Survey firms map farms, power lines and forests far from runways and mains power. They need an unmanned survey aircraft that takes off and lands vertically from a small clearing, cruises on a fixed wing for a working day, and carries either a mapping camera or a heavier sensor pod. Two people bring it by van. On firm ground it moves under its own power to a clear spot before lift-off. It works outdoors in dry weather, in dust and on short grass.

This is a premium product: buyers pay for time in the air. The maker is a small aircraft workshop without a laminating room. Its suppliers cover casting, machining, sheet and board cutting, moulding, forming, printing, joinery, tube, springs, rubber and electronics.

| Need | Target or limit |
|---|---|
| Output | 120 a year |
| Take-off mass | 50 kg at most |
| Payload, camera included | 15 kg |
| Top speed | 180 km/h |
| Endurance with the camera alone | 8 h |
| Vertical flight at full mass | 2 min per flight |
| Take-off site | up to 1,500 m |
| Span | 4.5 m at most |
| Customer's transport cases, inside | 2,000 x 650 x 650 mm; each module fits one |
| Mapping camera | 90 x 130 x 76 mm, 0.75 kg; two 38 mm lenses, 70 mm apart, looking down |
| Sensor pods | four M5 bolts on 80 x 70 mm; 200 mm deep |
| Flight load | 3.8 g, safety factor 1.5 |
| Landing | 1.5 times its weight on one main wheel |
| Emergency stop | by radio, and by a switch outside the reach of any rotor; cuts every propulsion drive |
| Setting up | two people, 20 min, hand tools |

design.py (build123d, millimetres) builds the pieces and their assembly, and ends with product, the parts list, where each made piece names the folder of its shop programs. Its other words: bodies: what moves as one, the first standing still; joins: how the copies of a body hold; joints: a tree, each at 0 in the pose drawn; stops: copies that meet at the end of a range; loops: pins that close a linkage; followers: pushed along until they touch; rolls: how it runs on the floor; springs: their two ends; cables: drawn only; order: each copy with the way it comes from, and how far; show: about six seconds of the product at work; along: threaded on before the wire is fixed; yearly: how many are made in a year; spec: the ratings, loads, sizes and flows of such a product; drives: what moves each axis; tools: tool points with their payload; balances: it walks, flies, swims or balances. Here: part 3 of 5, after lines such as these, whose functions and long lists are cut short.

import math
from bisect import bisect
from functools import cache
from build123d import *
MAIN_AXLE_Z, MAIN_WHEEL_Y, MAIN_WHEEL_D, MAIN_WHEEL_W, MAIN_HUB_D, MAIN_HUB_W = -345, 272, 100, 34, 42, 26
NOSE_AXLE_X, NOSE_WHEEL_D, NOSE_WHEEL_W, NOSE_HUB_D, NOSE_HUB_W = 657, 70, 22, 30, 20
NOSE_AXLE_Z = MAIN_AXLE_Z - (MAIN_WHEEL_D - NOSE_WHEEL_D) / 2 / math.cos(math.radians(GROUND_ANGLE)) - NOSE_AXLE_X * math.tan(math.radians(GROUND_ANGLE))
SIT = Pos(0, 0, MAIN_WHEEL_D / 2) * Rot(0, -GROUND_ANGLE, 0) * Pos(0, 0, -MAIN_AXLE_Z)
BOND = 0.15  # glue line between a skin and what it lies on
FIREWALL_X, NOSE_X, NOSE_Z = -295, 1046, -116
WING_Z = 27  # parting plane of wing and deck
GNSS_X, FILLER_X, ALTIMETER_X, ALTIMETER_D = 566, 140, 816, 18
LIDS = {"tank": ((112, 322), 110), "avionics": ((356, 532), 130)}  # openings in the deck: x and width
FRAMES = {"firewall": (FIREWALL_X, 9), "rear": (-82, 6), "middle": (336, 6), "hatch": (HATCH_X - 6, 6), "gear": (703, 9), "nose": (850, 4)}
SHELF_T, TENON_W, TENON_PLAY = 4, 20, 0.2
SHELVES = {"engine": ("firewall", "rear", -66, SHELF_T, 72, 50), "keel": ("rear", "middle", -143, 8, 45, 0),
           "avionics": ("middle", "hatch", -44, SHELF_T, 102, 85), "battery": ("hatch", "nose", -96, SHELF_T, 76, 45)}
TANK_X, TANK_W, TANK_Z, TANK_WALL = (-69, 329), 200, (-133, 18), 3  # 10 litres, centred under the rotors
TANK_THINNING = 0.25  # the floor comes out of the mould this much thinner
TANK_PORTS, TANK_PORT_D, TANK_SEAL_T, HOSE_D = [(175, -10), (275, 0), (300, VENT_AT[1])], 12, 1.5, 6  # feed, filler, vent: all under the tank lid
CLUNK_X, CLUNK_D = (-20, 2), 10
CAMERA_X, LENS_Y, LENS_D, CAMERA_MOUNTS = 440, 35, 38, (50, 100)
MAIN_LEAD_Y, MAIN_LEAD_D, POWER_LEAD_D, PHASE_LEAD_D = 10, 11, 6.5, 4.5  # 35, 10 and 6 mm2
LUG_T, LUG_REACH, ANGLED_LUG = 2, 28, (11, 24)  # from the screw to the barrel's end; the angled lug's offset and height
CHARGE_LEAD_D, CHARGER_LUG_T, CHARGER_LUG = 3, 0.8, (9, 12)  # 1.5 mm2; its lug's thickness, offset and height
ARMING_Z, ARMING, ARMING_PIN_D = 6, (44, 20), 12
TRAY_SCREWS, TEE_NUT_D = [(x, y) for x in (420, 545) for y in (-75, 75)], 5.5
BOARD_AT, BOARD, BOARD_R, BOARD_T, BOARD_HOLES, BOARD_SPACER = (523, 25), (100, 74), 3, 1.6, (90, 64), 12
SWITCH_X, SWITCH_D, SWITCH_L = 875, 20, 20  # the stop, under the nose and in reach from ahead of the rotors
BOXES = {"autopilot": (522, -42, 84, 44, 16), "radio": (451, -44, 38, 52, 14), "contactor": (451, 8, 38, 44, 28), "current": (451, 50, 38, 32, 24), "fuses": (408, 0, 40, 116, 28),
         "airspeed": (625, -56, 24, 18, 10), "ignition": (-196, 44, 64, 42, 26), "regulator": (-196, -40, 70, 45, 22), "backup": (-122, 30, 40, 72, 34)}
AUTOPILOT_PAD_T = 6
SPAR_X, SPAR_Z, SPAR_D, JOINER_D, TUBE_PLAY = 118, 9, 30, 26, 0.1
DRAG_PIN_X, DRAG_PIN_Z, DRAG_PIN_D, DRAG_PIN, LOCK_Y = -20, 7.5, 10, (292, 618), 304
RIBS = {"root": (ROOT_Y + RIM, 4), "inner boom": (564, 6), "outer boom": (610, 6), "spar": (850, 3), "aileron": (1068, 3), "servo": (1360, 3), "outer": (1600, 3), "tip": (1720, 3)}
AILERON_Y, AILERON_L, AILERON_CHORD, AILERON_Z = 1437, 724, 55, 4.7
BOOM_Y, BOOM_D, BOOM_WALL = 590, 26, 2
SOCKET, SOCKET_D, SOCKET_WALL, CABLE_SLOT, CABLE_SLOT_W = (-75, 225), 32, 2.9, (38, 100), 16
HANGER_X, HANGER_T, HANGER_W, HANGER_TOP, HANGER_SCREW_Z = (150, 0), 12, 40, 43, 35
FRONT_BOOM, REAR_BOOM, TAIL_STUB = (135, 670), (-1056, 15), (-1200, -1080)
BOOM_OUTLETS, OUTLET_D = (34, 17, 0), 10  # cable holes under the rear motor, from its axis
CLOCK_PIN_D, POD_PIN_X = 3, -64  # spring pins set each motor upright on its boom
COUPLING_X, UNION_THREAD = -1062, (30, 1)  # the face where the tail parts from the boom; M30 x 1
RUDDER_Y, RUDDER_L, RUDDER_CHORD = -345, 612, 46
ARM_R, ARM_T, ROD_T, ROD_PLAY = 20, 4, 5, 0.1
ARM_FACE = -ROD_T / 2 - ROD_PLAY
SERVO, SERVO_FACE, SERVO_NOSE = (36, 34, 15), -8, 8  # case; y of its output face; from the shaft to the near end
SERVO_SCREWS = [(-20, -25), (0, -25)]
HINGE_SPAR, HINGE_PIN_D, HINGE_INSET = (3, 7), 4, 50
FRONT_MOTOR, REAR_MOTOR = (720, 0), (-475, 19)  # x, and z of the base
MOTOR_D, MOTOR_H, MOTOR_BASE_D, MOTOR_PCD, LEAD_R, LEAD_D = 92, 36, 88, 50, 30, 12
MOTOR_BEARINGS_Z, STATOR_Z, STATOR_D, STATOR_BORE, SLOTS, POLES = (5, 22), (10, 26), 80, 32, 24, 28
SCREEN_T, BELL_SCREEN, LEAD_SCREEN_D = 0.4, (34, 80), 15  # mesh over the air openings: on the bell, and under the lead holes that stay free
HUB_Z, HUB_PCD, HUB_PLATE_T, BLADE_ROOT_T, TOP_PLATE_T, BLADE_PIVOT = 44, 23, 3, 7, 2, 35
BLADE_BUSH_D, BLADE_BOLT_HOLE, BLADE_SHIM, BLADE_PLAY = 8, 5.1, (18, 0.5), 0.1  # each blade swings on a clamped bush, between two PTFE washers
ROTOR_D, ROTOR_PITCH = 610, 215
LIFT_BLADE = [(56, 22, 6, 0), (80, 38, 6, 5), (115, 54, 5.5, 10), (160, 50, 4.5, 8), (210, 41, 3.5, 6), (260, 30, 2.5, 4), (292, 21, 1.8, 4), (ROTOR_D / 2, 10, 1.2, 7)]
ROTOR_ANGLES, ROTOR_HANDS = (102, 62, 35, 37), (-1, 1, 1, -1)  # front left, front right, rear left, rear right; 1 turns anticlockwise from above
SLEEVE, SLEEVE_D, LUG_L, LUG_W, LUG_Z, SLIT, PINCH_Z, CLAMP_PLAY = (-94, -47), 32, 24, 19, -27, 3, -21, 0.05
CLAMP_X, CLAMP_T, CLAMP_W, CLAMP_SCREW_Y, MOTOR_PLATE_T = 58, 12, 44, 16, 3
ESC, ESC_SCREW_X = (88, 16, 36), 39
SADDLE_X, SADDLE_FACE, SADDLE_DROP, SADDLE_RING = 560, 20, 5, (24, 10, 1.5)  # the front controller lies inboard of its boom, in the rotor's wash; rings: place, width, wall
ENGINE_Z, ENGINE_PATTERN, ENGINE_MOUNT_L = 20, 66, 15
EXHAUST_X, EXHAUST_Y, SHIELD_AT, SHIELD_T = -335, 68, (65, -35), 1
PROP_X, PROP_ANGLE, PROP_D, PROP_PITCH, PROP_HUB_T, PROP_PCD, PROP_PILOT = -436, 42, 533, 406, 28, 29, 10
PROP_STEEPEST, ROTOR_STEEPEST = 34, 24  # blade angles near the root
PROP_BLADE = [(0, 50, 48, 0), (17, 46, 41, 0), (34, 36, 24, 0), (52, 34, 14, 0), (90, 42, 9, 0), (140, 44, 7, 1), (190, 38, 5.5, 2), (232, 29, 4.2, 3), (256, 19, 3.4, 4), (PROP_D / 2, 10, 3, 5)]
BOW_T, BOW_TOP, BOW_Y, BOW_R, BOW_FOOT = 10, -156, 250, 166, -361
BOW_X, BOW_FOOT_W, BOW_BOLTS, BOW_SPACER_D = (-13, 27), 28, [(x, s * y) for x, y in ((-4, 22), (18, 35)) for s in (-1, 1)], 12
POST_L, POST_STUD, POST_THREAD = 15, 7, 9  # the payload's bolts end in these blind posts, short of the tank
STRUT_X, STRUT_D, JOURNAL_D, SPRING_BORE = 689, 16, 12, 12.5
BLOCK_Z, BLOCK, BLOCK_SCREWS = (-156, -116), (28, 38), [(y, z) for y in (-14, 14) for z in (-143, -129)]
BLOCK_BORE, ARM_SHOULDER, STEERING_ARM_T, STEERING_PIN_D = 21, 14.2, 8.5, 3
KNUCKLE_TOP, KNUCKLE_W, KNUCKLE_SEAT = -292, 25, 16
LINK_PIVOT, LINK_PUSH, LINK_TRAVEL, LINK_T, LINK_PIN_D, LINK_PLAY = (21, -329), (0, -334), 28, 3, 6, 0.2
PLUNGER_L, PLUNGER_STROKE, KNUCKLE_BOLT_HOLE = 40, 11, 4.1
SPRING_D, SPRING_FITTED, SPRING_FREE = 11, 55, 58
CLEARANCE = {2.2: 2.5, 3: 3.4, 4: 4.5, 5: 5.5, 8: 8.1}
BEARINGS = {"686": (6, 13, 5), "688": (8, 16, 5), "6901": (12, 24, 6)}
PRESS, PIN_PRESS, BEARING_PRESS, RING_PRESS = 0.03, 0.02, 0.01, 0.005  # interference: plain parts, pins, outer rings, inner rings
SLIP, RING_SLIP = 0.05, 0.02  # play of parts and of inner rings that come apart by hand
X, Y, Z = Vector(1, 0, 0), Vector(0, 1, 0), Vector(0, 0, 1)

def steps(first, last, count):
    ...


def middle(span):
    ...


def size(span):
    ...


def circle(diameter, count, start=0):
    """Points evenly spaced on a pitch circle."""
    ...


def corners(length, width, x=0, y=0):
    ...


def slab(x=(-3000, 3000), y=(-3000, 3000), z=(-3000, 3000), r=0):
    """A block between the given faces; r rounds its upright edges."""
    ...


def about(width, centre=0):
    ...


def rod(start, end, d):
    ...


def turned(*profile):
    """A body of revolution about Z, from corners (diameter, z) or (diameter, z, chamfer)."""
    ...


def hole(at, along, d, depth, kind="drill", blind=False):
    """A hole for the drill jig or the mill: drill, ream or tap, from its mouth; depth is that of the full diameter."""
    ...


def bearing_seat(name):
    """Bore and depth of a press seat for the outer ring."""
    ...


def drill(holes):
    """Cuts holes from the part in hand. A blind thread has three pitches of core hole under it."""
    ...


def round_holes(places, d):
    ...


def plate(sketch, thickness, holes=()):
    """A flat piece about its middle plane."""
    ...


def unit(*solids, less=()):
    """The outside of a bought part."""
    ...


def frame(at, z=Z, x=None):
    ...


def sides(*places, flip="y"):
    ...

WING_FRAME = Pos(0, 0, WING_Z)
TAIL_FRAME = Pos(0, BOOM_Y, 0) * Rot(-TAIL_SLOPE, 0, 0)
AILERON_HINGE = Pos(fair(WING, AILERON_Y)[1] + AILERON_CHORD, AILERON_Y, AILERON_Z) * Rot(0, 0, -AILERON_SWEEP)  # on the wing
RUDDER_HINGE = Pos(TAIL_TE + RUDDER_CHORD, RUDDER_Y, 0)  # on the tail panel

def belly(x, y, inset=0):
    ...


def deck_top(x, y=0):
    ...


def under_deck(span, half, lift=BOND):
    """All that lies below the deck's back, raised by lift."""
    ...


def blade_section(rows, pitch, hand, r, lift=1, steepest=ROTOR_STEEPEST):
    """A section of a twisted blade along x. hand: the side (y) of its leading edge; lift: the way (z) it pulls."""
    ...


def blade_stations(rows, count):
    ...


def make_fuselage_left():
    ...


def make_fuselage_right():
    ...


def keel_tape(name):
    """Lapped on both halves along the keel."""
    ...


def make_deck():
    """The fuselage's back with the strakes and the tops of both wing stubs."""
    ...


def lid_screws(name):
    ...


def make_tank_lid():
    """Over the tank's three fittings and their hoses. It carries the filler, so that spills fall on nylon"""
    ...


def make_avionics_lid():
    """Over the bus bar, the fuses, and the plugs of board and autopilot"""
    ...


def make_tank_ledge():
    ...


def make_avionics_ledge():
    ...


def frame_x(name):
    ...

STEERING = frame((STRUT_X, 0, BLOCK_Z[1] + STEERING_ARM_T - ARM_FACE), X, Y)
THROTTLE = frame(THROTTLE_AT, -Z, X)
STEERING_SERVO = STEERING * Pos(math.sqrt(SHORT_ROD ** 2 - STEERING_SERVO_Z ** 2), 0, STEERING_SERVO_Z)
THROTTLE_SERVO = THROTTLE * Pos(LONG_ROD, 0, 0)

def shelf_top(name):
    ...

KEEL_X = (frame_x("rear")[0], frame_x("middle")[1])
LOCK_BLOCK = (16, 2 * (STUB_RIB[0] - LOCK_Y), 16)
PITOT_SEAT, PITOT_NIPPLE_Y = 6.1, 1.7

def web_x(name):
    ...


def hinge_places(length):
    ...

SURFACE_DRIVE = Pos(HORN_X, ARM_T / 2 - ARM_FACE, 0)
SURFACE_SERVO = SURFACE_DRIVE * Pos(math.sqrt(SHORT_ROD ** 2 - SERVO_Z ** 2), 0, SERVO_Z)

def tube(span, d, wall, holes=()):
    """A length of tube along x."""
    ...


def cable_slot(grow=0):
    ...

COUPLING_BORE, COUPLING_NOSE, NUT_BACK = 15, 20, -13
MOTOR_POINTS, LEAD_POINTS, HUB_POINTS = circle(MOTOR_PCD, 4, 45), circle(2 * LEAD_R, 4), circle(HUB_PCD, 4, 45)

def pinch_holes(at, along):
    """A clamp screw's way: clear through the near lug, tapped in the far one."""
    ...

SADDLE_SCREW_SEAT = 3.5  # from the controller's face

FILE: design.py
def make_controller_saddle():
    """Two rings, bonded on the front boom, and the bar that the controller is screwed to"""
    x, width, wall = SADDLE_RING
    screws = [(s * ESC_SCREW_X, -SADDLE_FACE, -SADDLE_DROP) for s in (-1, 1)]
    with BuildPart() as saddle:
        add(slab(about(ESC[0]), (-SADDLE_FACE, SADDLE_SCREW_SEAT - SADDLE_FACE), about(ESC[1], -SADDLE_DROP)))
        for span in (about(width, s * x) for s in (-1, 1)):
            add([rod((span[0], 0, 0), (span[1], 0, 0), BOOM_D + 2 * BOND + 2 * wall), slab(span, (-SADDLE_FACE, 0), about(ESC[1], -SADDLE_DROP))])
        add([rod((-ESC[0], 0, 0), (ESC[0], 0, 0), BOOM_D + 2 * BOND), *[rod(Vector(p) - Y, Vector(p) + Y * 6, CLEARANCE[3]) for p in screws]], mode=Mode.SUBTRACT)
    return saddle.part


CLAMP_TOP = REAR_MOTOR[1] - MOTOR_PLATE_T


def clamp_holes():
    pin = [hole((s * CLAMP_W / 2, 0, 0), X * -s, CLOCK_PIN_D, (CLAMP_W - BOOM_D) / 2 + 1) for s in (-1, 1)]
    return pinch_holes((0, PINCH_Z, 0), X) + pin + [hole((s * CLAMP_SCREW_Y, CLAMP_TOP, 0), -Y, 4, 7, "tap", True) for s in (-1, 1)]


def clamp_outline():
    with BuildSketch() as sketch:
        Polygon((CLAMP_W / 2, CLAMP_TOP), (-CLAMP_W / 2, CLAMP_TOP), (-CLAMP_W / 2, -5), (-LUG_W / 2, -15), (-LUG_W / 2, LUG_Z), (LUG_W / 2, LUG_Z), (LUG_W / 2, -15), (CLAMP_W / 2, -5), align=None)
        fillet(sketch.vertices().filter_by_position(Axis.Y, -17, 2), 6)
    return sketch.sketch


def make_motor_clamp():
    """Two of these slit collars carry each rear motor's plate."""
    with BuildSketch() as sketch:
        add(clamp_outline())
        Circle((BOOM_D + CLAMP_PLAY) / 2, mode=Mode.SUBTRACT)
        Rectangle(SLIT, 1 - LUG_Z, align=(Align.CENTER, Align.MAX), mode=Mode.SUBTRACT)
    return plate(sketch, CLAMP_T, clamp_holes())


CLAMP_POINTS, ESC_POINTS = corners(2 * CLAMP_X, 2 * CLAMP_SCREW_Y), corners(2 * ESC_SCREW_X, 2 * LEAD_R)


def make_motor_plate():
    end, side = CLAMP_X + CLAMP_T / 2 + 1, MOTOR_BASE_D / 2
    half = [(end, CLAMP_W / 2), (ESC[0] / 2, LEAD_R + ESC[1] / 2), (0, side + 1), (-ESC[0] / 2, LEAD_R + ESC[1] / 2), (-end, CLAMP_W / 2)]
    with BuildSketch() as sketch:
        Polygon(*half, *[(-x, -y) for x, y in half], align=None)
        fillet(sketch.vertices(), 5)
        round_holes(MOTOR_POINTS + CLAMP_POINTS, CLEARANCE[4])
        round_holes(ESC_POINTS, CLEARANCE[3])
        round_holes(LEAD_POINTS, LEAD_D)
        round_holes([(0, 0)], 26)
    return plate(sketch, MOTOR_PLATE_T)


BASE_T = 6


def motor_base_holes():
    return [hole((*p, 0), Z, 4, BASE_T, "tap") for p in MOTOR_POINTS] + [hole((*p, 0), Z, LEAD_D, BASE_T) for p in LEAD_POINTS]


def motor_base_body():
    seat, width = bearing_seat("6901")
    lower, upper = MOTOR_BEARINGS_Z
    tube_d = STATOR_BORE - 0.05
    return turned((seat, 0, 0.4), (MOTOR_BASE_D, 0, 1), (MOTOR_BASE_D, BASE_T, 0.4), (38, BASE_T), (38, STATOR_Z[0]), (tube_d, STATOR_Z[0]), (tube_d, upper + width, 0.5),
                  (seat, upper + width, 0.4), (seat, upper), (21, upper), (21, lower + width), (seat, lower + width))


def make_motor_base():
    with BuildPart() as base:
        add(motor_base_body())
        drill(motor_base_holes())
    return base.part


RING_BORE, RING_Z, BELL_UNDERSIDE, BELL_FOOT = 88, (7, 31), 32, MOTOR_BEARINGS_Z[1] + BEARINGS["6901"][2]
BELL_SHOULDER, BELL_RECESS, BELL_VENT_D = 15.5, (30, 83), 16
BELL_VENTS = circle(58, 6)


def bell_holes():
    return [hole((*p, HUB_Z), -Z, 3, 6, "tap", True) for p in HUB_POINTS] + [hole((*p, MOTOR_H), -Z, BELL_VENT_D, MOTOR_H - BELL_UNDERSIDE) for p in BELL_VENTS]


def bell_body():
    bore, foot, spigot = BEARINGS["6901"][0] + RING_PRESS - PRESS, BELL_FOOT, RING_BORE - 0.05
    return turned((bore, foot, 0.3), (BELL_SHOULDER, foot), (BELL_SHOULDER, foot + 1), (BELL_RECESS[0], foot + 1), (BELL_RECESS[0], BELL_UNDERSIDE), (BELL_RECESS[1], BELL_UNDERSIDE), (BELL_RECESS[1], foot),
                  (spigot, foot, 0.4), (spigot, RING_Z[1]), (MOTOR_D, RING_Z[1]), (MOTOR_D, MOTOR_H, 2.5), (32, MOTOR_H), (32, HUB_Z, 0.4), (bore, HUB_Z, 0.5))


def make_motor_bell():
    with BuildPart() as bell:
        add(bell_body())
        drill(bell_holes())
    return bell.part


SHAFT_HEAD_D = 15


def motor_shaft_holes():
    return [hole((0, 0, MOTOR_BEARINGS_Z[0]), Z, 5, 9, "tap", True)]


def motor_shaft_body():
    """Pressed into the bell; its head carries the thrust and centres the rotor hub."""
    d = BEARINGS["6901"][0] + RING_PRESS
    return turned((0, MOTOR_BEARINGS_Z[0]), (d, MOTOR_BEARINGS_Z[0], 0.5), (d, HUB_Z), (SHAFT_HEAD_D, HUB_Z), (SHAFT_HEAD_D, HUB_Z + HUB_PLATE_T, 0.4), (0, HUB_Z + HUB_PLATE_T))


def make_motor_shaft():
    with BuildPart() as shaft:
        add(motor_shaft_body())
        drill(motor_shaft_holes())
    return shaft.part


def washer(bore, outside, length):
    with BuildPart() as piece:
        with BuildSketch():
            Circle(outside / 2)
            Circle(bore / 2, mode=Mode.SUBTRACT)
        extrude(amount=length)
    return piece.part


THICK_WASHER_T = 2


def make_shaft_washer():
    """It also spreads the engine mounts' screws on the firewall."""
    return washer(CLEARANCE[5], SHAFT_HEAD_D, THICK_WASHER_T)


def pivot_holes(thickness):
    return [hole((s * BLADE_PIVOT, 0, thickness / 2), -Z, BLADE_BOLT_HOLE, thickness) for s in (-1, 1)]


BLADE_GAP = BLADE_ROOT_T + 2 * BLADE_SHIM[1] + BLADE_PLAY


def make_blade_bush():
    """Clamped between hub and top plate; the blade's 3.4 kN at full speed bend it with 130 MPa."""
    return washer(BLADE_BOLT_HOLE, BLADE_BUSH_D, BLADE_GAP)


def make_rotor_hub():
    with BuildSketch() as sketch:
        SlotCenterToCenter(2 * BLADE_PIVOT, 20)
        Circle(17)
        fillet(sketch.vertices().filter_by_position(Axis.X, -16, 16), 12)
        round_holes([(0, 0)], SHAFT_HEAD_D + 0.15)
        round_holes(HUB_POINTS, CLEARANCE[3])
    return plate(sketch, HUB_PLATE_T, pivot_holes(HUB_PLATE_T))


def make_rotor_top_plate():
    with BuildSketch() as sketch:
        SlotCenterToCenter(2 * BLADE_PIVOT, 20)
        SlotOverall(44, 8, mode=Mode.SUBTRACT)
    return plate(sketch, TOP_PLATE_T, pivot_holes(TOP_PLATE_T))


# ================================================================ Pusher

PROP_POINTS = circle(PROP_PCD, 4, 45)


def propeller_holes():
    return [hole((*p, PROP_HUB_T), -Z, d, PROP_HUB_T) for p, d in [((0, 0), PROP_PILOT + 0.1), *[(p, CLEARANCE[5]) for p in PROP_POINTS]]]


def propeller_blade():
    """One half, before the hub's faces are planed."""
    return Pos(0, 0, PROP_HUB_T / 2) * Solid.make_loft([blade_section(PROP_BLADE, PROP_PITCH, 1, r, -1, PROP_STEEPEST) for r in sorted([4, 9, *blade_stations(PROP_BLADE, 22)])])


def make_propeller():
    """21 x 16 inches, for 50 m/s at 8,500 rpm; z points aft from the hub's face."""
    with BuildPart() as propeller:
        add([propeller_blade(), Rot(0, 0, 180) * propeller_blade()])
        add(slab(z=(0, PROP_HUB_T)), mode=Mode.INTERSECT)
        drill(propeller_holes())
    return propeller.part


def make_propeller_washer():
    with BuildSketch() as sketch:
        Circle(22)
        round_holes([(0, 0)], PROP_PILOT + 0.3)
        round_holes(PROP_POINTS, CLEARANCE[5])
    return plate(sketch, 3)


# ================================================================ Landing gear

def bow_front(share):
    """The bow's front edge, at a share of the bend's chord: it narrows from the belly to the axles."""
    return BOW_X[1] + (BOW_FOOT_W - size(BOW_X)) * share


def bow_holes():
    return [hole((0, s * BOW_Y, MAIN_AXLE_Z), Y * -s, CLEARANCE[8], BOW_T) for s in (-1, 1)] + [hole((*p, BOW_TOP), -Z, CLEARANCE[5], BOW_T) for p in BOW_BOLTS]


def make_main_bow():
    """Both main legs, rolled from one strip."""
    chord = (BOW_R - BOW_T / 2) * math.sqrt(2)
    with BuildPart() as bow:
        with BuildSketch(Plane.YZ.offset(BOW_X[0])):
            with Locations((0, BOW_TOP - 300)):
                RectangleRounded(2 * BOW_Y, 600, BOW_R)
                RectangleRounded(2 * (BOW_Y - BOW_T), 600 - 2 * BOW_T, BOW_R - BOW_T, mode=Mode.SUBTRACT)
        extrude(amount=size(BOW_X))
        add(slab(z=(BOW_FOOT, 0)), mode=Mode.INTERSECT)
        with BuildSketch(*[Plane((0, s * (BOW_Y - BOW_R), BOW_TOP - BOW_T / 2), X, (0, 1, s)) for s in (-1, 1)]):
            Polygon((bow_front(0), 0), (bow_front(0) + 1, 0), (bow_front(0) + 1, chord + 40), (bow_front(1), chord + 40), (bow_front(1), chord), align=None)
        extrude(amount=80, both=True, mode=Mode.SUBTRACT)
        drill(bow_holes())
    return bow.part


def make_bow_spacer():
    return washer(CLEARANCE[5], BOW_SPACER_D, SHELVES["keel"][2] - BOW_TOP)


WHEEL_SEAT = MAIN_WHEEL_Y - MAIN_HUB_W / 2 - BOW_Y


def main_axle_holes():
    return [hole((0, 0, WHEEL_SEAT + MAIN_HUB_W), -Z, 5, 9, "tap", True)]


def main_axle_body():
    """z runs outward from the bow's face; the inner end is M8."""
    d, end, stud = BEARINGS["688"][0], WHEEL_SEAT + MAIN_HUB_W, -BOW_T - 11
    return turned((0, stud), (d, stud, 0.8), (d, 0), (15, 0), (15, WHEEL_SEAT - 3, 1), (10.5, WHEEL_SEAT - 3), (10.5, WHEEL_SEAT), (d - RING_SLIP, WHEEL_SEAT), (d - RING_SLIP, end, 0.3), (0, end))


def make_main_axle():
    with BuildPart() as axle:
        add(main_axle_body())
        drill(main_axle_holes())
    return axle.part


STRUT_FOOT, KNUCKLE_SCREW_Z = KNUCKLE_TOP - KNUCKLE_SEAT, KNUCKLE_TOP - KNUCKLE_SEAT / 2
PLUNGER_Z = LINK_PUSH[1] + LINK_PIN_D / 2
SPRING_Z = (PLUNGER_Z + PLUNGER_L, PLUNGER_Z + PLUNGER_L + SPRING_FITTED)
STEERING_PIN_Z = BLOCK_Z[1] + 1 + (STEERING_ARM_T - 1) / 2


def strut_holes():
    """For the steering arm's pin, and for the screw that goes through knuckle, strut and plunger."""
    return [hole((0, -JOURNAL_D / 2, STEERING_PIN_Z), Y, STEERING_PIN_D - PIN_PRESS, JOURNAL_D, "ream"), hole((0, -STRUT_D / 2, KNUCKLE_SCREW_Z), Y, KNUCKLE_BOLT_HOLE, STRUT_D)]


def strut_body():
    top, seat = BLOCK_Z[1] + STEERING_ARM_T, STRUT_D - 1 - SLIP
    return turned((SPRING_BORE, STRUT_FOOT), (seat, STRUT_FOOT, 0.4), (seat, KNUCKLE_TOP), (STRUT_D, KNUCKLE_TOP), (STRUT_D, BLOCK_Z[0] - 1, 0.4), (ARM_SHOULDER, BLOCK_Z[0] - 1), (ARM_SHOULDER, BLOCK_Z[0]),
                  (JOURNAL_D + RING_PRESS, BLOCK_Z[0]), (JOURNAL_D + RING_PRESS, top, 0.5), (0, top), (0, SPRING_Z[1]), (SPRING_BORE, SPRING_Z[1]))


def make_nose_strut():
    with BuildPart() as strut:
        add(strut_body())
        drill(strut_holes())
    return strut.part


def nose_block_holes():
    return [hole((BLOCK[0] / 2, y, z), -X, 4, 11, "tap", True) for y, z in BLOCK_SCREWS]


def make_nose_block():
    seat, width = bearing_seat("6901")
    low, high = BLOCK_Z
    with BuildPart() as block:
        with BuildSketch(Plane.XY.offset(low)):
            Rectangle(*BLOCK)
            chamfer(vertices().group_by(Axis.X)[0], 7)
        extrude(amount=high - low)
        add(turned((0, low), (seat + 0.8, low), (seat, low + 0.4), (seat, low + width), (BLOCK_BORE, low + width), (BLOCK_BORE, high - width), (seat, high - width), (seat, high - 0.4), (seat + 0.8, high), (0, high)), mode=Mode.SUBTRACT)
        drill(nose_block_holes())
    return block.part


def steering_arm_holes():
    return [hole((0, -9, STEERING_PIN_Z), Y, STEERING_PIN_D - PIN_PRESS, 18, "ream")]


def steering_arm_bores():
    top = BLOCK_Z[1] + STEERING_ARM_T
    return [hole((0, 0, top), -Z, JOURNAL_D + SLIP, STEERING_ARM_T, "ream"), hole((-ARM_R, 0, top), -Z, 3, STEERING_ARM_T, "tap")]


def steering_arm_outline():
    with BuildSketch() as sketch:
        Circle(9)
        with Locations((-ARM_R / 2, 0)):
            SlotCenterToCenter(ARM_R, 9)
        fillet(sketch.vertices().filter_by_position(Axis.X, -9, -6), 3.5)
    return sketch.sketch


def make_steering_arm():
    """Pinned on the strut, which hangs by it on the upper bearing."""
    low = BLOCK_Z[1]
    with BuildPart() as arm:
        extrude(Pos(0, 0, low + 1) * steering_arm_outline(), STEERING_ARM_T - 1, dir=Z)
        add(rod((0, 0, low), (0, 0, low + 1), ARM_SHOULDER))
        drill(steering_arm_holes() + steering_arm_bores())
    return arm.part


def push_slot():
    """The centres of the slot's ends: the push pin meets them at both ends of the link's travel."""
    pivot, low = Vector(LINK_PIVOT), Vector(LINK_PUSH)
    high = pivot + (low - pivot).rotate(Axis.Z, -LINK_TRAVEL)
    way = (high - low).normalized() * (PUSH_SLOT_W - LINK_PIN_D) / 2
    return low + way, high - way


PUSH_SLOT_W = 7.4


def knuckle_outline():
    with BuildSketch() as sketch:
        Polygon((-10, KNUCKLE_TOP), (-10, -342), (21, -342), (29, -329), (10, KNUCKLE_TOP), align=None)
        fillet(sketch.vertices().filter_by_position(Axis.Y, -343, -320), 4)
    return sketch.sketch


def knuckle_bores():
    return [hole((0, KNUCKLE_TOP, 0), -Y, SPRING_BORE, KNUCKLE_TOP - PLUNGER_Z + 1), hole((0, KNUCKLE_TOP, 0), -Y, STRUT_D - 1, KNUCKLE_SEAT + 0.5)]


def knuckle_holes():
    return [hole((0, KNUCKLE_SCREW_Z, -KNUCKLE_W / 2), Z, KNUCKLE_BOLT_HOLE, 6), hole((0, KNUCKLE_SCREW_Z, KNUCKLE_W / 2), -Z, 4, 6, "tap")]


def make_knuckle():
    """Drawn in the side view: its y is the strut's axis."""
    low, high = push_slot()
    with BuildSketch() as sketch:
        add(knuckle_outline())
        round_holes([LINK_PIVOT], LINK_PIN_D)
        SlotCenterPoint((low + high) / 2, high, PUSH_SLOT_W, mode=Mode.SUBTRACT)
    return plate(sketch, KNUCKLE_W, knuckle_bores() + knuckle_holes())


LINK_POINTS = [LINK_PIVOT, LINK_PUSH, (NOSE_AXLE_X - STRUT_X, NOSE_AXLE_Z)]
LINK_GAP = KNUCKLE_W + 2 * LINK_PLAY
RUNNING_PIN_D, NOSE_AXLE_D = LINK_PIN_D - 0.04, BEARINGS["686"][0] - RING_SLIP


def link_holes():
    return [hole((*p, LINK_T / 2), -Z, 3.1, LINK_T) for p in LINK_POINTS]


def make_trailing_link():
    pivot, push, axle = (Vector(p) for p in LINK_POINTS)
    with BuildSketch() as sketch:
        for a, b, width in ((pivot, push, 12), (pivot, axle, 12), (push, (pivot + axle) / 2, 12)):
            SlotCenterPoint((a + b) / 2, b, width)
    return plate(sketch, LINK_T, link_holes())


def link_pin_holes():
    return [hole((0, 0, s * LINK_GAP / 2), Z * -s, 3, 6, "tap", True) for s in (-1, 1)]


def link_pin_body(d):
    return turned((0, -LINK_GAP / 2), (d, -LINK_GAP / 2, 0.3), (d, LINK_GAP / 2, 0.3), (0, LINK_GAP / 2))


def link_pin(d):
    with BuildPart() as pin:
        add(link_pin_body(d))
        drill(link_pin_holes())
    return pin.part


def make_link_pin():
    return link_pin(RUNNING_PIN_D)


def make_nose_axle():
    return link_pin(NOSE_AXLE_D)


def make_axle_spacer():
    return washer(6.1, 8, (LINK_GAP - NOSE_HUB_W) / 2)


def make_bearing_spacer():
    """Between the nose wheel's inner rings."""
    return washer(6.1, 8, NOSE_HUB_W - 2 * BEARINGS["686"][2])


PLUNGER_SLOT = (KNUCKLE_SCREW_Z - PLUNGER_Z - PLUNGER_STROKE, KNUCKLE_SCREW_Z - PLUNGER_Z)


def plunger_body():
    return turned((0, 0), (SPRING_BORE - 0.1, 0, 0.5), (SPRING_BORE - 0.1, PLUNGER_L, 0.5), (0, PLUNGER_L))


def make_plunger():
    """Its slot rides on the knuckle's screw."""
    with BuildPart() as plunger:
        add(plunger_body())
        with BuildSketch(Plane.XZ):
            with Locations((0, middle(PLUNGER_SLOT))):
                SlotCenterToCenter(PLUNGER_STROKE, CLEARANCE[4], rotation=90)
        extrude(amount=SPRING_BORE, both=True, mode=Mode.SUBTRACT)
    return plunger.part


def make_strut_spring():
    return unit(rod((0, 0, 0), (0, 0, SPRING_FITTED), SPRING_D))


# ================================================================ Bought parts

def hexagon(across_flats, z0, z1):
    return Solid.extrude(Face(Wire.make_polygon([(*p, z0) for p in circle(across_flats / math.cos(math.pi / 6), 6)])), (0, 0, z1 - z0))


@cache
def cap_screw(d, length):
    head, key = {3: (5.5, 2.5), 4: (7, 3), 5: (8.5, 4)}[d]
    return unit(turned((0, -length), (d, -length, 0.12 * d), (d, 0), (head, 0), (head, d, 0.1 * d), (0, d)), less=[hexagon(key, 0.45 * d, d + 1)])


@cache
def button_screw(d, length):
    head, high, key = 1.9 * d, 0.55 * d, {3: 2, 4: 2.5, 5: 3}[d]
    body = turned((0, -length), (d, -length, 0.12 * d), (d, 0), (head, 0), (head, 0.15 * high), (0.85 * head, 0.5 * high), (0.55 * head, high), (0, high))
    return unit(body, less=[hexagon(key, 0.4 * high, high + 1)])


@cache
def lock_nut(d):
    flats, body, high = {3: (5.5, 2.4, 4), 4: (7, 3.2, 5), 5: (8, 4.7, 6.2), 8: (13, 6.8, 9.2)}[d]
    return unit(hexagon(flats, 0, body), turned((0, body), (0.94 * flats, body), (0.8 * flats, high), (0, high)), less=[rod((0, 0, -1), (0, 0, high + 1), d)])


def make_cover_screw():
    return unit(turned((0, -6.5), (0.4, -6.5), (2.2, -4.7), (2.2, 0), (4.2, 0), (4.2, 1), (2.8, 1.8), (0, 1.8)), less=[slab(about(2), about(0.5), (0.8, 2)), slab(about(0.5), about(2), (0.8, 2))])


def insert(d, length):
    return unit(turned((d, -length), (d + 1, -length), (d + 1, 0), (d, 0)))


def make_tee_nut():
    """z = 0 is the flange's seat; the prongs are left off"""
    return unit(turned((4, -3.8), (TEE_NUT_D, -3.8), (TEE_NUT_D, 0), (15, 0), (15, 1), (4, 1)))


def bearing_ring(name, inner):
    bore, outside, width = BEARINGS[name]
    split = bore + 0.32 * (outside - bore)
    return washer(bore, split, width) if inner else washer(split + 0.4, outside, width)


def carbon_tube(span, d, bore):
    return unit(rod((0, span[0], 0), (0, span[1], 0), d), less=[rod((0, span[0] - 1, 0), (0, span[1] + 1, 0), bore)])


def tyre(d, width, hub_d, hub_w):
    with BuildPart() as piece:
        with BuildSketch(Plane.XZ) as section:
            with Locations(((d + hub_d) / 4 - 1, 0)):
                Rectangle((d - hub_d) / 2 + 2, width)
            fillet(section.vertices().group_by(Axis.X)[-1], 0.45 * width)
            fillet(section.vertices().group_by(Axis.X)[0], (width - hub_w) / 2 + 3)
        revolve(axis=Axis.Z)
        add(rod((0, 0, -width), (0, 0, width), hub_d), mode=Mode.SUBTRACT)
    return piece.part


def wheel_hub(d, width, bearing):
    seat, deep = bearing_seat(bearing)
    half = [(seat - 2, width / 2 - deep), (seat, width / 2 - deep), (seat, width / 2), (seat + 4, width / 2), (seat + 6, width / 2 - 3), (d - 6, width / 2 - 3), (d - 4, width / 2), (d, width / 2)]
    return unit(turned(*half, *[(a, -z) for a, z in half[::-1]]))


def make_stator():
    """A laminated ring with wound teeth."""
    low, high = STATOR_Z
    with BuildPart() as stator:
        with BuildSketch(Plane.XY.offset(low)):
            Circle(STATOR_D / 2)
            Circle(STATOR_BORE / 2, mode=Mode.SUBTRACT)
            with PolarLocations(STATOR_D / 2 - 5, SLOTS, 180 / SLOTS):
                Rectangle(16, 1.6, mode=Mode.SUBTRACT)
        extrude(amount=high - low)
        with BuildSketch(Plane.XY.offset(low - 3)):
            with PolarLocations(STATOR_D / 2 - 9, SLOTS):
                Rectangle(13, 5.6)
        extrude(amount=high - low + 6)
    return stator.part

def make_magnet_ring():
    with BuildPart() as rotor:
        add(turned((RING_BORE, RING_Z[0]), (MOTOR_D, RING_Z[0]), (MOTOR_D, RING_Z[1]), (RING_BORE, RING_Z[1])))
        with BuildSketch(Plane.XY.offset(STATOR_Z[0] - 1)):
            with PolarLocations(STATOR_D / 2 + 2.6, POLES):
                Rectangle(4, 7.5)
        extrude(amount=size(STATOR_Z) + 2)
    return rotor.part


def lift_blade(hand):
    """Drawn from the rotor's axis; its root swings on the bush."""
    z, blade = about(BLADE_ROOT_T), Solid.make_loft([blade_section(LIFT_BLADE, ROTOR_PITCH, hand, r) for r in blade_stations(LIFT_BLADE, 10)])
    return unit(slab((BLADE_PIVOT - 12, LIFT_BLADE[0][0] + 3), about(24.6), z, 9), blade, less=[rod((BLADE_PIVOT, 0, -5), (BLADE_PIVOT, 0, 5), BLADE_BUSH_D + SLIP)])


def make_controller():
    """z = 0 is its mounting face; cooling fins run along both sides."""
    fins = [slab(about(ESC[0] - 20), about(3, s * ESC[1] / 2), about(2, z)) for s in (-1, 1) for z in steps(-6, 6 - ESC[2], 5)]
    return unit(slab(about(ESC[0]), about(ESC[1]), (-ESC[2], 0), 3), less=fins + [rod((s * ESC_SCREW_X, 0, 1), (s * ESC_SCREW_X, 0, -7), 3) for s in (-1, 1)])


def make_servo():
    """Drawn about its shaft, in the drive's frame."""
    case = slab((SERVO_NOSE - SERVO[0], SERVO_NOSE), (SERVO_FACE - SERVO[1], SERVO_FACE), about(SERVO[2]), 2)
    return unit(case, less=[rod((0, 0, 0), (0, SERVO_FACE - 6, 0), 6.06)] + [rod((*p, s * 8), (*p, s * 1.5), 3) for p in SERVO_SCREWS for s in (-1, 1)])


def lever(hub_d, shaft_d, shaft_end):
    """An arm that points to -z, tapped for the pushrod's pin, on its shaft."""
    y = (ARM_FACE - ARM_T, ARM_FACE)
    return unit(rod((0, y[0], 0), (0, y[1], 0), hub_d), slab(about(8), y, (-ARM_R, 0)), rod((0, y[0], -ARM_R), (0, y[1], -ARM_R), 8), rod((0, y[0], 0), (0, shaft_end, 0), shaft_d),
                less=[rod((0, 0, -ARM_R), (0, -10, -ARM_R), 3)])


def make_servo_arm():
    return lever(10, 6, SERVO_FACE - 6)


def make_throttle_lever():
    return lever(9, 5, -26)


def pushrod(length):
    ends = [rod((x, -ROD_T / 2, 0), (x, ROD_T / 2, 0), 8) for x in (0, length)] + [rod((2, 0, 0), (16, 0, 0), 4.8), rod((length - 2, 0, 0), (length - 16, 0, 0), 4.8)]
    return unit(rod((2, 0, 0), (length - 2, 0, 0), 3), *ends, less=[rod((x, -3, 0), (x, 3, 0), 4.06) for x in (0, length)])


def make_rod_pin():
    """A shoulder screw; z = 0 is the shoulder's face."""
    high = ROD_T + 2 * ROD_PLAY
    return unit(turned((0, -ARM_T), (3, -ARM_T, 0.3), (3, 0), (4, 0), (4, high), (7, high), (7, high + 2, 0.4), (0, high + 2)), less=[hexagon(2, high + 0.5, high + 3)])


def hinge_half(way):
    """A hinge point: the half that goes into the spar (1) carries the pin, the other (-1) turns on it."""
    knuckle = [rod((0, a, 0), (0, b, 0), 5) for a, b in (((-3, -1.1), (1.1, 3)) if way > 0 else ((-1, 1),))]
    if way > 0:
        return unit(*knuckle, slab((0, 3), (-3, -1.1), about(3)), slab((0, 3), (1.1, 3), about(3)), slab((2.6, 3), about(6), about(3)), rod((2.8, 0, 0), (12, 0, 0), HINGE_PIN_D), rod((0, -3, 0), (0, 3, 0), 1.5))
    return unit(*knuckle, slab((-3.2, 0), about(2), about(3)), rod((-3, 0, 0), (-16, 0, 0), HINGE_PIN_D), less=[rod((0, -3, 0), (0, 3, 0), 1.56)])


# The engine's parts have the airframe's axes, from the middle of its back plate.
ENGINE = Pos(FIREWALL_X - ENGINE_MOUNT_L, 0, ENGINE_Z)
CRANK = frame((PROP_X, 0, ENGINE_Z), -X, Vector(0, math.sin(math.radians(PROP_ANGLE)), math.cos(math.radians(PROP_ANGLE))))
CYLINDER_X, CYLINDER_TOP, PLUG_END = -40, 100, 118
CRANKCASE_L, ENGINE_NOSE = 70, 106
PORT_Z, MUFFLER_SCREWS, MUFFLER_SEAT = -28, [(CYLINDER_X - 3, s * 6) for s in (-1, 1)], -62


def make_engine():
    """An opposed twin with finned cylinders and spark plugs."""
    fins = [(56 - 1.4 * (k // 4) if k % 4 in (1, 2) else 42, 34 + 7.5 * (k // 4) + (0, 0, 2.5, 2.5)[k % 4]) for k in range(32)]
    jug = turned((0, 20), (42, 20), *fins, (42, 94), (30, CYLINDER_TOP), (14, CYLINDER_TOP), (14, 106), (18, 106), (18, PLUG_END), (0, PLUG_END))
    case = frame((0, 0, 0), -X) * turned((0, 0), (62, 0), (62, CRANKCASE_L, 8), (34, CRANKCASE_L), (34, ENGINE_NOSE), (15.06, ENGINE_NOSE), (15.06, 10), (0, 10))
    back = frame((0, 0, 0), -X, Y) * slab(about(ENGINE_PATTERN + 16), about(ENGINE_PATTERN + 16), (0, 5), 8)
    return unit(case, back, *[frame((CYLINDER_X + 4 * s, 0, 0), Y * s) * jug for s in (-1, 1)], *[slab(about(20, CYLINDER_X), about(22, s * EXHAUST_Y), (PORT_Z, -10)) for s in (-1, 1)],
                less=[rod((1, *p), (-6, *p), CLEARANCE[5]) for p in corners(ENGINE_PATTERN, ENGINE_PATTERN)]
                + [rod((x, s * EXHAUST_Y + y, PORT_Z - 1), (x, s * EXHAUST_Y + y, PORT_Z + 8), 4) for x, y in MUFFLER_SCREWS for s in (-1, 1)])


def make_muffler():
    """Bolted under a cylinder; drawn about its own middle plane."""
    x, z = EXHAUST_X - ENGINE.position.X, -52
    return unit(frame((-8, 0, z), -X) * turned((0, 0), (34, 0, 3), (34, 62, 5), (0, 62)), slab(about(20, CYLINDER_X), about(22), (z, PORT_Z)), rod((x, 0, z), (x, 0, -106), 14),
                less=[rod((x, 0, z), (x, 0, -107), 12)] + [rod((*p, -72), (*p, top), d) for p in MUFFLER_SCREWS for top, d in ((MUFFLER_SEAT, 8), (0, CLEARANCE[4]))])


def make_carburettor():
    x, _, z = THROTTLE.position - ENGINE.position
    return unit(slab(about(30, x), about(34), (z - 12, z + 14), 3), rod((x, 0, z + 14), (x, 0, -31), 24), rod((x, 0, z), (x - 34, 0, z), 22),
                less=[rod((x, -20, z), (x, -3, z), 5.06), rod((x - 16, 0, z), (x - 35, 0, z), 17)])


def make_crankshaft():
    """z points aft from the propeller's seat."""
    nose = PROP_X - ENGINE.position.X + ENGINE_NOSE
    return unit(turned((0, nose - ENGINE_NOSE + 10), (15, nose - ENGINE_NOSE + 10), (15, -14), (44, -14), (44, 0), (PROP_PILOT, 0), (PROP_PILOT, PROP_HUB_T + 6, 1), (0, PROP_HUB_T + 6)),
                less=[rod((*p, 1), (*p, -15), 5) for p in PROP_POINTS])


def make_generator_stator():
    return unit(frame((-CRANKCASE_L, 0, 0), -X) * turned((34, 0), (66, 0), (66, 6), (58, 6), (58, 34), (34, 34)))


def make_generator_rotor():
    return unit(turned((15, -14), (68, -14, 2), (68, -46), (59.2, -46), (59.2, -18), (15, -18)))


def make_engine_mount():
    return unit(turned((0, 5.5), (5, 5.5), (5, 0), (20, 0), (20, ENGINE_MOUNT_L), (5, ENGINE_MOUNT_L), (5, ENGINE_MOUNT_L - 5.5), (0, ENGINE_MOUNT_L - 5.5)))


CAMERA_MOUNT_L, CAMERA = 15, (90, 130, 76)
TRAY_Z = (SHELVES["avionics"][2] - SHELF_T, SHELVES["avionics"][2])
CAMERA_TOP = TRAY_Z[0] - CAMERA_MOUNT_L


def make_camera_mount():
    return unit(turned((0, -5), (3, -5), (3, 0), (12, 0), (12, CAMERA_MOUNT_L), (3, CAMERA_MOUNT_L), (3, CAMERA_MOUNT_L - 5), (0, CAMERA_MOUNT_L - 5)))


def make_camera():
    """A multispectral and a colour head in one case; z = 0 is its top."""
    end = belly(CAMERA_X, LENS_Y + LENS_D / 2) - CAMERA_TOP + 0.5
    return unit(slab(about(CAMERA[0]), about(CAMERA[1]), (-CAMERA[2], 0), 8), *[rod((0, s * LENS_Y, -CAMERA[2]), (0, s * LENS_Y, end), LENS_D) for s in (-1, 1)],
                less=[rod((0, s * LENS_Y, end - 1), (0, s * LENS_Y, end + 3), LENS_D - 6) for s in (-1, 1)] + [rod((*p, 1), (*p, -7), 3) for p in corners(*CAMERA_MOUNTS)])


def case(length, width, height):
    """A plain housing that stands on z = 0."""
    return unit(slab(about(length), about(width), (0, height), 3))


def panel_plug(length, width, depth, flange):
    """One half of a connector: its body goes through a panel toward +z, and its flange lies on the panel's far face."""
    return unit(slab(about(length), about(width), (0, depth + flange)), slab(about(length + 3), about(width + 3), (depth, depth + flange)))


def make_arming_socket():
    return unit(panel_plug(*ARMING, FRAMES["hatch"][1], 8), less=[rod((s * MAIN_LEAD_Y, 0, -1), (s * MAIN_LEAD_Y, 0, 12), ARMING_PIN_D) for s in (-1, 1)])


def make_arming_plug():
    return unit(slab(about(ARMING[0]), about(ARMING[1]), (-20, 0), 3), *[rod((s * MAIN_LEAD_Y, 0, 0), (s * MAIN_LEAD_Y, 0, 11), ARMING_PIN_D) for s in (-1, 1)])


def make_battery_lug():
    """z = 0 is the underside of its palm; the barrel points along x."""
    r = MAIN_LEAD_D / 2
    return unit(slab((-7, 11), about(14), (0, LUG_T), 2), rod((9, 0, r + 0.05), (LUG_REACH, 0, r + 0.05), MAIN_LEAD_D), less=[rod((0, 0, -1), (0, 0, 3), 5.3)])


def make_branch_lug():
    """Its barrel stands upright."""
    offset, height = ANGLED_LUG
    return unit(slab((-offset, 6), about(11), (0, LUG_T), 2), rod((-offset, 0, 0), (-offset, 0, height), POWER_LEAD_D + 0.5), less=[rod((0, 0, -1), (0, 0, 3), 5.3)])


def make_charger_lug():
    """On the minus lead from the regulator; its barrel stands upright"""
    offset, height = CHARGER_LUG
    return unit(slab((-offset, 5), about(10), (0, CHARGER_LUG_T), 2), rod((-offset, 0, 0), (-offset, 0, height), CHARGE_LEAD_D + 0.5), less=[rod((0, 0, -1), (0, 0, 3), 5.3)])


def make_payload_post():
    """A hexagon spacer; z = 0 is its shoulder."""
    return unit(hexagon(10, -POST_L, 0), rod((0, 0, 0), (0, 0, POST_STUD), 5), less=[rod((0, 0, -POST_L - 1), (0, 0, POST_THREAD - POST_L), 5)])


def clock_pin(length):
    return unit(turned((1.8, -length / 2), (CLOCK_PIN_D, -length / 2, 0.3), (CLOCK_PIN_D, length / 2, 0.3), (1.8, length / 2)))


def make_master_switch():
    """A round rocker; z = 0 is the seat of its bezel."""
    return unit(turned((0, SWITCH_L), (SWITCH_D, SWITCH_L, 1), (SWITCH_D, 0), (23, 0), (23, -1.5, 0.6), (0, -1.5)), Rot(0, 7, 0) * rod((0, 0, 0), (0, 0, -2.6), 15))


def make_board_spacer():
    return unit(hexagon(5.5, 0, BOARD_SPACER), less=[rod((0, 0, -1), (0, 0, BOARD_SPACER + 1), 3)])


def edge_guard(d, wall, opening):
    """Rubber round an opening in a tube that lies along x; opening(grow) is that opening, grown all round."""
    layer = lambda outside, inside: tube(about(240), outside, (outside - inside) / 2)
    lips = [layer(d + 2, d), layer(d - 2 * wall, d - 2 * wall - 2)]
    return unit(layer(d + 1, d - 2 * wall - 1) & opening(0), *[lip & opening(1.5) for lip in lips], less=[opening(-1.25)])


def make_grommet():
    return edge_guard(BOOM_D, BOOM_WALL, lambda grow: rod((0, 0, 0), (0, 0, -BOOM_D), OUTLET_D + 2 * grow))


def make_slot_guard():
    return edge_guard(SOCKET_D, SOCKET_WALL, cable_slot)


def make_boom_plug():
    return unit(turned((0, -8), (BOOM_D - 2 * BOOM_WALL - 0.1, -8), (BOOM_D - 2 * BOOM_WALL - 0.1, 0), (BOOM_D - 0.4, 0), (BOOM_D - 0.4, 3), (0, 3)))


def make_boom_receptacle():
    return unit(rod((0, 0, 3), (0, 0, 17), SOCKET_D - 2 * SOCKET_WALL - 0.1))


def make_tail_plug():
    return unit(rod((0, 0, 0), (0, 0, 9), COUPLING_BORE - 0.1))


def make_gnss_antenna():
    top = deck_top(GNSS_X) + 8
    with BuildPart() as puck:
        add(Pos(GNSS_X, 0, 0) * turned((0, top - 20), (42, top - 20), (42, top, 2.5), (0, top)))
        add(under_deck(about(46, GNSS_X), 24), mode=Mode.SUBTRACT)
    return puck.part


def make_filler():
    return unit(turned((0, -22), (4, -22), (4, -14), (10, -14), (10, 0), (17, 0), (17, 1), (13, 3), (0, 3)))


def make_tank_seal():
    """z = 0 is the tank's top. The fitting widens its bore, and so squeezes it by a sixth."""
    d, under = TANK_PORT_D, -TANK_WALL - 0.3
    return unit(turned((7.2, -6), (d - 1, -6), (d + 1.5, under), (d, under), (d, 0), (d + 5, 0), (d + 5, TANK_SEAL_T), (7.2, TANK_SEAL_T)))


def tank_fitting(*inner_barb):
    """z = 0 is the seat of its flange; a barb catches under the seal."""
    return unit(turned((2.5, -11), (7, -11), (8.8, -7.6), (8, -7.6), (8, 0), (13, 0), (13, 2), (4, 2), (4, 8), (2.5, 8)), *inner_barb)


PICKUP_END = -19


def make_fuel_pickup():
    """The clunk's soft hose hangs on its inner barb."""
    return tank_fitting(turned((2.5, PICKUP_END), (4, PICKUP_END), (4, -11), (2.5, -11)))


def make_clunk():
    """A weighted felt filter that follows the fuel to either end of the tank; z runs toward its barb."""
    length = size(CLUNK_X)
    return unit(turned((0, 0), (CLUNK_D, 0, 1), (CLUNK_D, length - 6, 1), (4, length - 6), (4, length), (2.5, length), (2.5, 3), (0, 3)))


def make_altimeter():
    return unit(turned((0, 22), (ALTIMETER_D, 22), (ALTIMETER_D, 0), (26, 0), (26, -2), (14, -5), (0, -5)))


def make_pitot():
    """One bore leads from the tip to the left nipple, the other from the static holes in the head to the right one."""
    nipples = [rod((s * PITOT_NIPPLE_Y, 0, -16), (s * PITOT_NIPPLE_Y, 0, -8), 2) for s in (-1, 1)]
    bores = [rod((s * x, 0, a), (s * x, 0, b), 1.2) for s, end in ((1, 51), (-1, 39)) for x, a, b in ((PITOT_NIPPLE_Y, -17, 0), (0.9, -4, end))]
    body = turned((0, -8), (PITOT_SEAT - 0.1, -8), (PITOT_SEAT - 0.1, 9), (4, 9), (4, 32), (6, 35), (6, 46), (3.6, 50), (0, 50))
    return unit(body, *nipples, less=[*bores, rod((-0.9, -4, 38), (-0.9, 4, 38), 0.8)])


# ================================================================ Assembly

def upright(y, z=0):
    """Places a piece that is drawn in the side view."""
    return frame((0, y, z), -Y, X)


def athwart(x, y=0, z=0):
    """Places a piece that is drawn in the front view."""
    return frame((x, y, z), X, Y)


def up(points, z):
    return [Pos(*p, z) for p in points]


def down(points, z):
    return [frame((*p, z), -Z) for p in points]


def forward(x, points):
    return [athwart(x, *p) for p in points]


def within(frames, places):
    return [f * p for f in frames for p in places]


def frame_place(name):
    return [athwart(middle(frame_x(name)))]


def shelf_place(name):
    return [Pos(0, 0, SHELVES[name][2] + SHELVES[name][3] / 2)]


def rib_places(name):
    return sides(upright(RIBS[name][0] + RIBS[name][1] / 2, WING_Z), flip="z")


def web_places(name):
    return sides(athwart(middle(web_x(name)), 0, WING_Z), flip="z")


def box_floor(name):
    shelf = "engine" if BOXES[name][0] < 0 else "battery" if name == "airspeed" else "avionics"
    return TRAY_Z[1] + AUTOPILOT_PAD_T if name == "autopilot" else shelf_top(shelf)


def box_place(name, lift=0):
    return [Pos(*BOXES[name][:2], box_floor(name) + lift)]


def box(name):
    return case(*BOXES[name][2:])


WASHER_T, LARGE_WASHER_T = {4: 0.8, 5: 1}, 1
HERE = [Location()]
BOOM = Pos(0, BOOM_Y, 0)
SPAR = WING_FRAME * Pos(SPAR_X, 0, SPAR_Z)
NOSE = athwart(NOSE_X, 0, NOSE_Z)
LOCK_SEAT = WING_FRAME * frame((DRAG_PIN_X, LOCK_Y, DRAG_PIN_Z - LOCK_BLOCK[2] / 2), -Z)
HINGES = [WING_FRAME * AILERON_HINGE, TAIL_FRAME * RUDDER_HINGE]
HINGE_POINTS = [p for hinge, length in zip(HINGES, (AILERON_L, RUDDER_L)) for p in sides(*[hinge * Pos(0, y, 0) for y in hinge_places(length)])]
HINGE_SPAR_PLACE = athwart(middle(HINGE_SPAR))
COUPLING = frame((COUPLING_X, BOOM_Y, 0), -X)
BOOM_ENDS = [frame((FRONT_BOOM[0], BOOM_Y, 0), -X), frame((REAR_BOOM[1], BOOM_Y, 0), X)]
BOOM_BOLT_SEATS = {s: [frame((x, BOOM_Y + s * HANGER_W / 2, 0), Y * s) for x in HANGER_X] for s in (1, -1)}
HANGER_SEATS = [frame((x, BOOM_Y + s * (HANGER_W / 2 + RIBS["inner boom"][1]), HANGER_SCREW_Z), Y * s) for x in HANGER_X for s in (-1, 1)]
MOTORS = [Pos(x, s * BOOM_Y, z) for x, z in (FRONT_MOTOR, REAR_MOTOR) for s in (1, -1)]
ROTORS = [motor * Rot(0, 0, angle) for motor, angle in zip(MOTORS, ROTOR_ANGLES)]
CLAMPS = within(MOTORS[2:], [athwart(s * CLAMP_X, 0, -REAR_MOTOR[1]) for s in (-1, 1)])
BLADE_FLOOR = HUB_Z + HUB_PLATE_T
BLADE_Z = BLADE_FLOOR + BLADE_GAP / 2
ROTOR_TOP = BLADE_FLOOR + BLADE_GAP + TOP_PLATE_T
BLADE_PIVOTS = [(s * BLADE_PIVOT, 0) for s in (-1, 1)]
MAIN_AXLES = sides(frame((0, BOW_Y, MAIN_AXLE_Z), Y))
MAIN_BEARINGS = within(MAIN_AXLES, [Pos(0, 0, WHEEL_SEAT + z) for z in (0, MAIN_HUB_W - BEARINGS["688"][2])])
STRUT = Pos(STRUT_X, 0, 0)
STRUT_BEARINGS = [STRUT * Pos(0, 0, z) for z in (BLOCK_Z[0], BLOCK_Z[1] - BEARINGS["6901"][2])]
LINK_PINS = [STRUT * upright(0) * Pos(*p) for p in LINK_POINTS]
BOTH_WAYS = [Location(), Rot(180, 0, 0)]
NOSE_BEARINGS = within(LINK_PINS[2:], [way * Pos(0, 0, NOSE_HUB_W / 2 - BEARINGS["686"][2]) for way in BOTH_WAYS])
FIREWALL_FACE, GEAR_FACE = frame_x("firewall")[1], frame_x("gear")[1]
AVIONICS_TOP, AVIONICS_UNDERSIDE = shelf_top("avionics"), SHELVES["avionics"][2]
BOARD_Z = TRAY_Z[1] + BOARD_SPACER
SWITCH_Z = belly(SWITCH_X - 12, 0)
KEEL_HANGERS = [frame((x, 0, 0), X * s, Y * s) for x, s in zip(KEEL_X, (-1, 1))]  # z points away from the tank
LID_SCREWS = [seat for name in LIDS for seat in lid_screws(name)]
SADDLE = Pos(SADDLE_X, BOOM_Y, 0)
FRONT_ESC = SADDLE * frame((0, -SADDLE_FACE, -SADDLE_DROP), Y, X)
TANK_FLOOR = TANK_Z[0] + TANK_WALL - TANK_THINNING
CLUNK = frame((CLUNK_X[0], TANK_PORTS[0][1], TANK_FLOOR + CLUNK_D / 2), X)


def on_surfaces(*places, flip="y"):
    """For the left and right aileron, then the left and right ruddervator."""
    return [p for hinge in HINGES for p in sides(*(hinge * place for place in places), flip=flip)]


def on_drives(place, flip):
    """For those four, the throttle and the steering. place takes the frames of the driven lever and of the servo."""
    return on_surfaces(place(SURFACE_DRIVE, SURFACE_SERVO), flip=flip) + [place(THROTTLE, THROTTLE_SERVO), place(STEERING, STEERING_SERVO)]


def rod_place(lever_frame, servo):
    start, end = ((f * Pos(0, 0, -ARM_R)).position for f in (lever_frame, servo))
    return frame(start, (end - start).cross(Plane(servo).y_dir), end - start)


ROD_PIN = frame((0, ARM_FACE, -ARM_R), Y, X)
RODS = on_drives(rod_place, "y")
SERVO_ARMS = on_drives(lambda _, servo: servo, "x")
LEVER_PINS, SERVO_PINS = on_drives(lambda lever_frame, _: lever_frame * ROD_PIN, "y"), on_drives(lambda _, servo: servo * ROD_PIN, "y")


def blade_places(hand):
    return within([rotor for rotor, h in zip(ROTORS, ROTOR_HANDS) if h == hand], [Pos(0, 0, BLADE_Z) * Rot(0, 0, a) for a in (0, 180)])


def copies(part, places):
    return [SIT * place * part for place in places]


if __name__ == "__main__":
    washer_4, washer_5, large_washer = washer(4.3, 9, WASHER_T[4]), washer(5.3, 10, WASHER_T[5]), washer(4.3, 12, LARGE_WASHER_T)
    blade_shim = washer(BLADE_BUSH_D + 0.2, *BLADE_SHIM)
    bell_screen, lead_screen = washer(*BELL_SCREEN, SCREEN_T), unit(rod((0, 0, 0), (0, 0, SCREEN_T), LEAD_SCREEN_D))
    assembly = Compound(children=[
        *copies(make_fuselage_left(), HERE),  # Fuselage left
        *copies(make_fuselage_right(), HERE),  # Fuselage right
        *copies(make_deck(), [WING_FRAME]),  # Deck
        *copies(keel_tape("rear"), HERE),  # Rear keel tape
        *copies(keel_tape("front"), HERE),  # Front keel tape
        *copies(make_tank_ledge(), HERE),  # Tank ledge
        *copies(make_avionics_ledge(), HERE),  # Avionics ledge
        *copies(make_tank_lid(), HERE),  # Tank lid
        *copies(make_avionics_lid(), HERE),  # Avionics lid
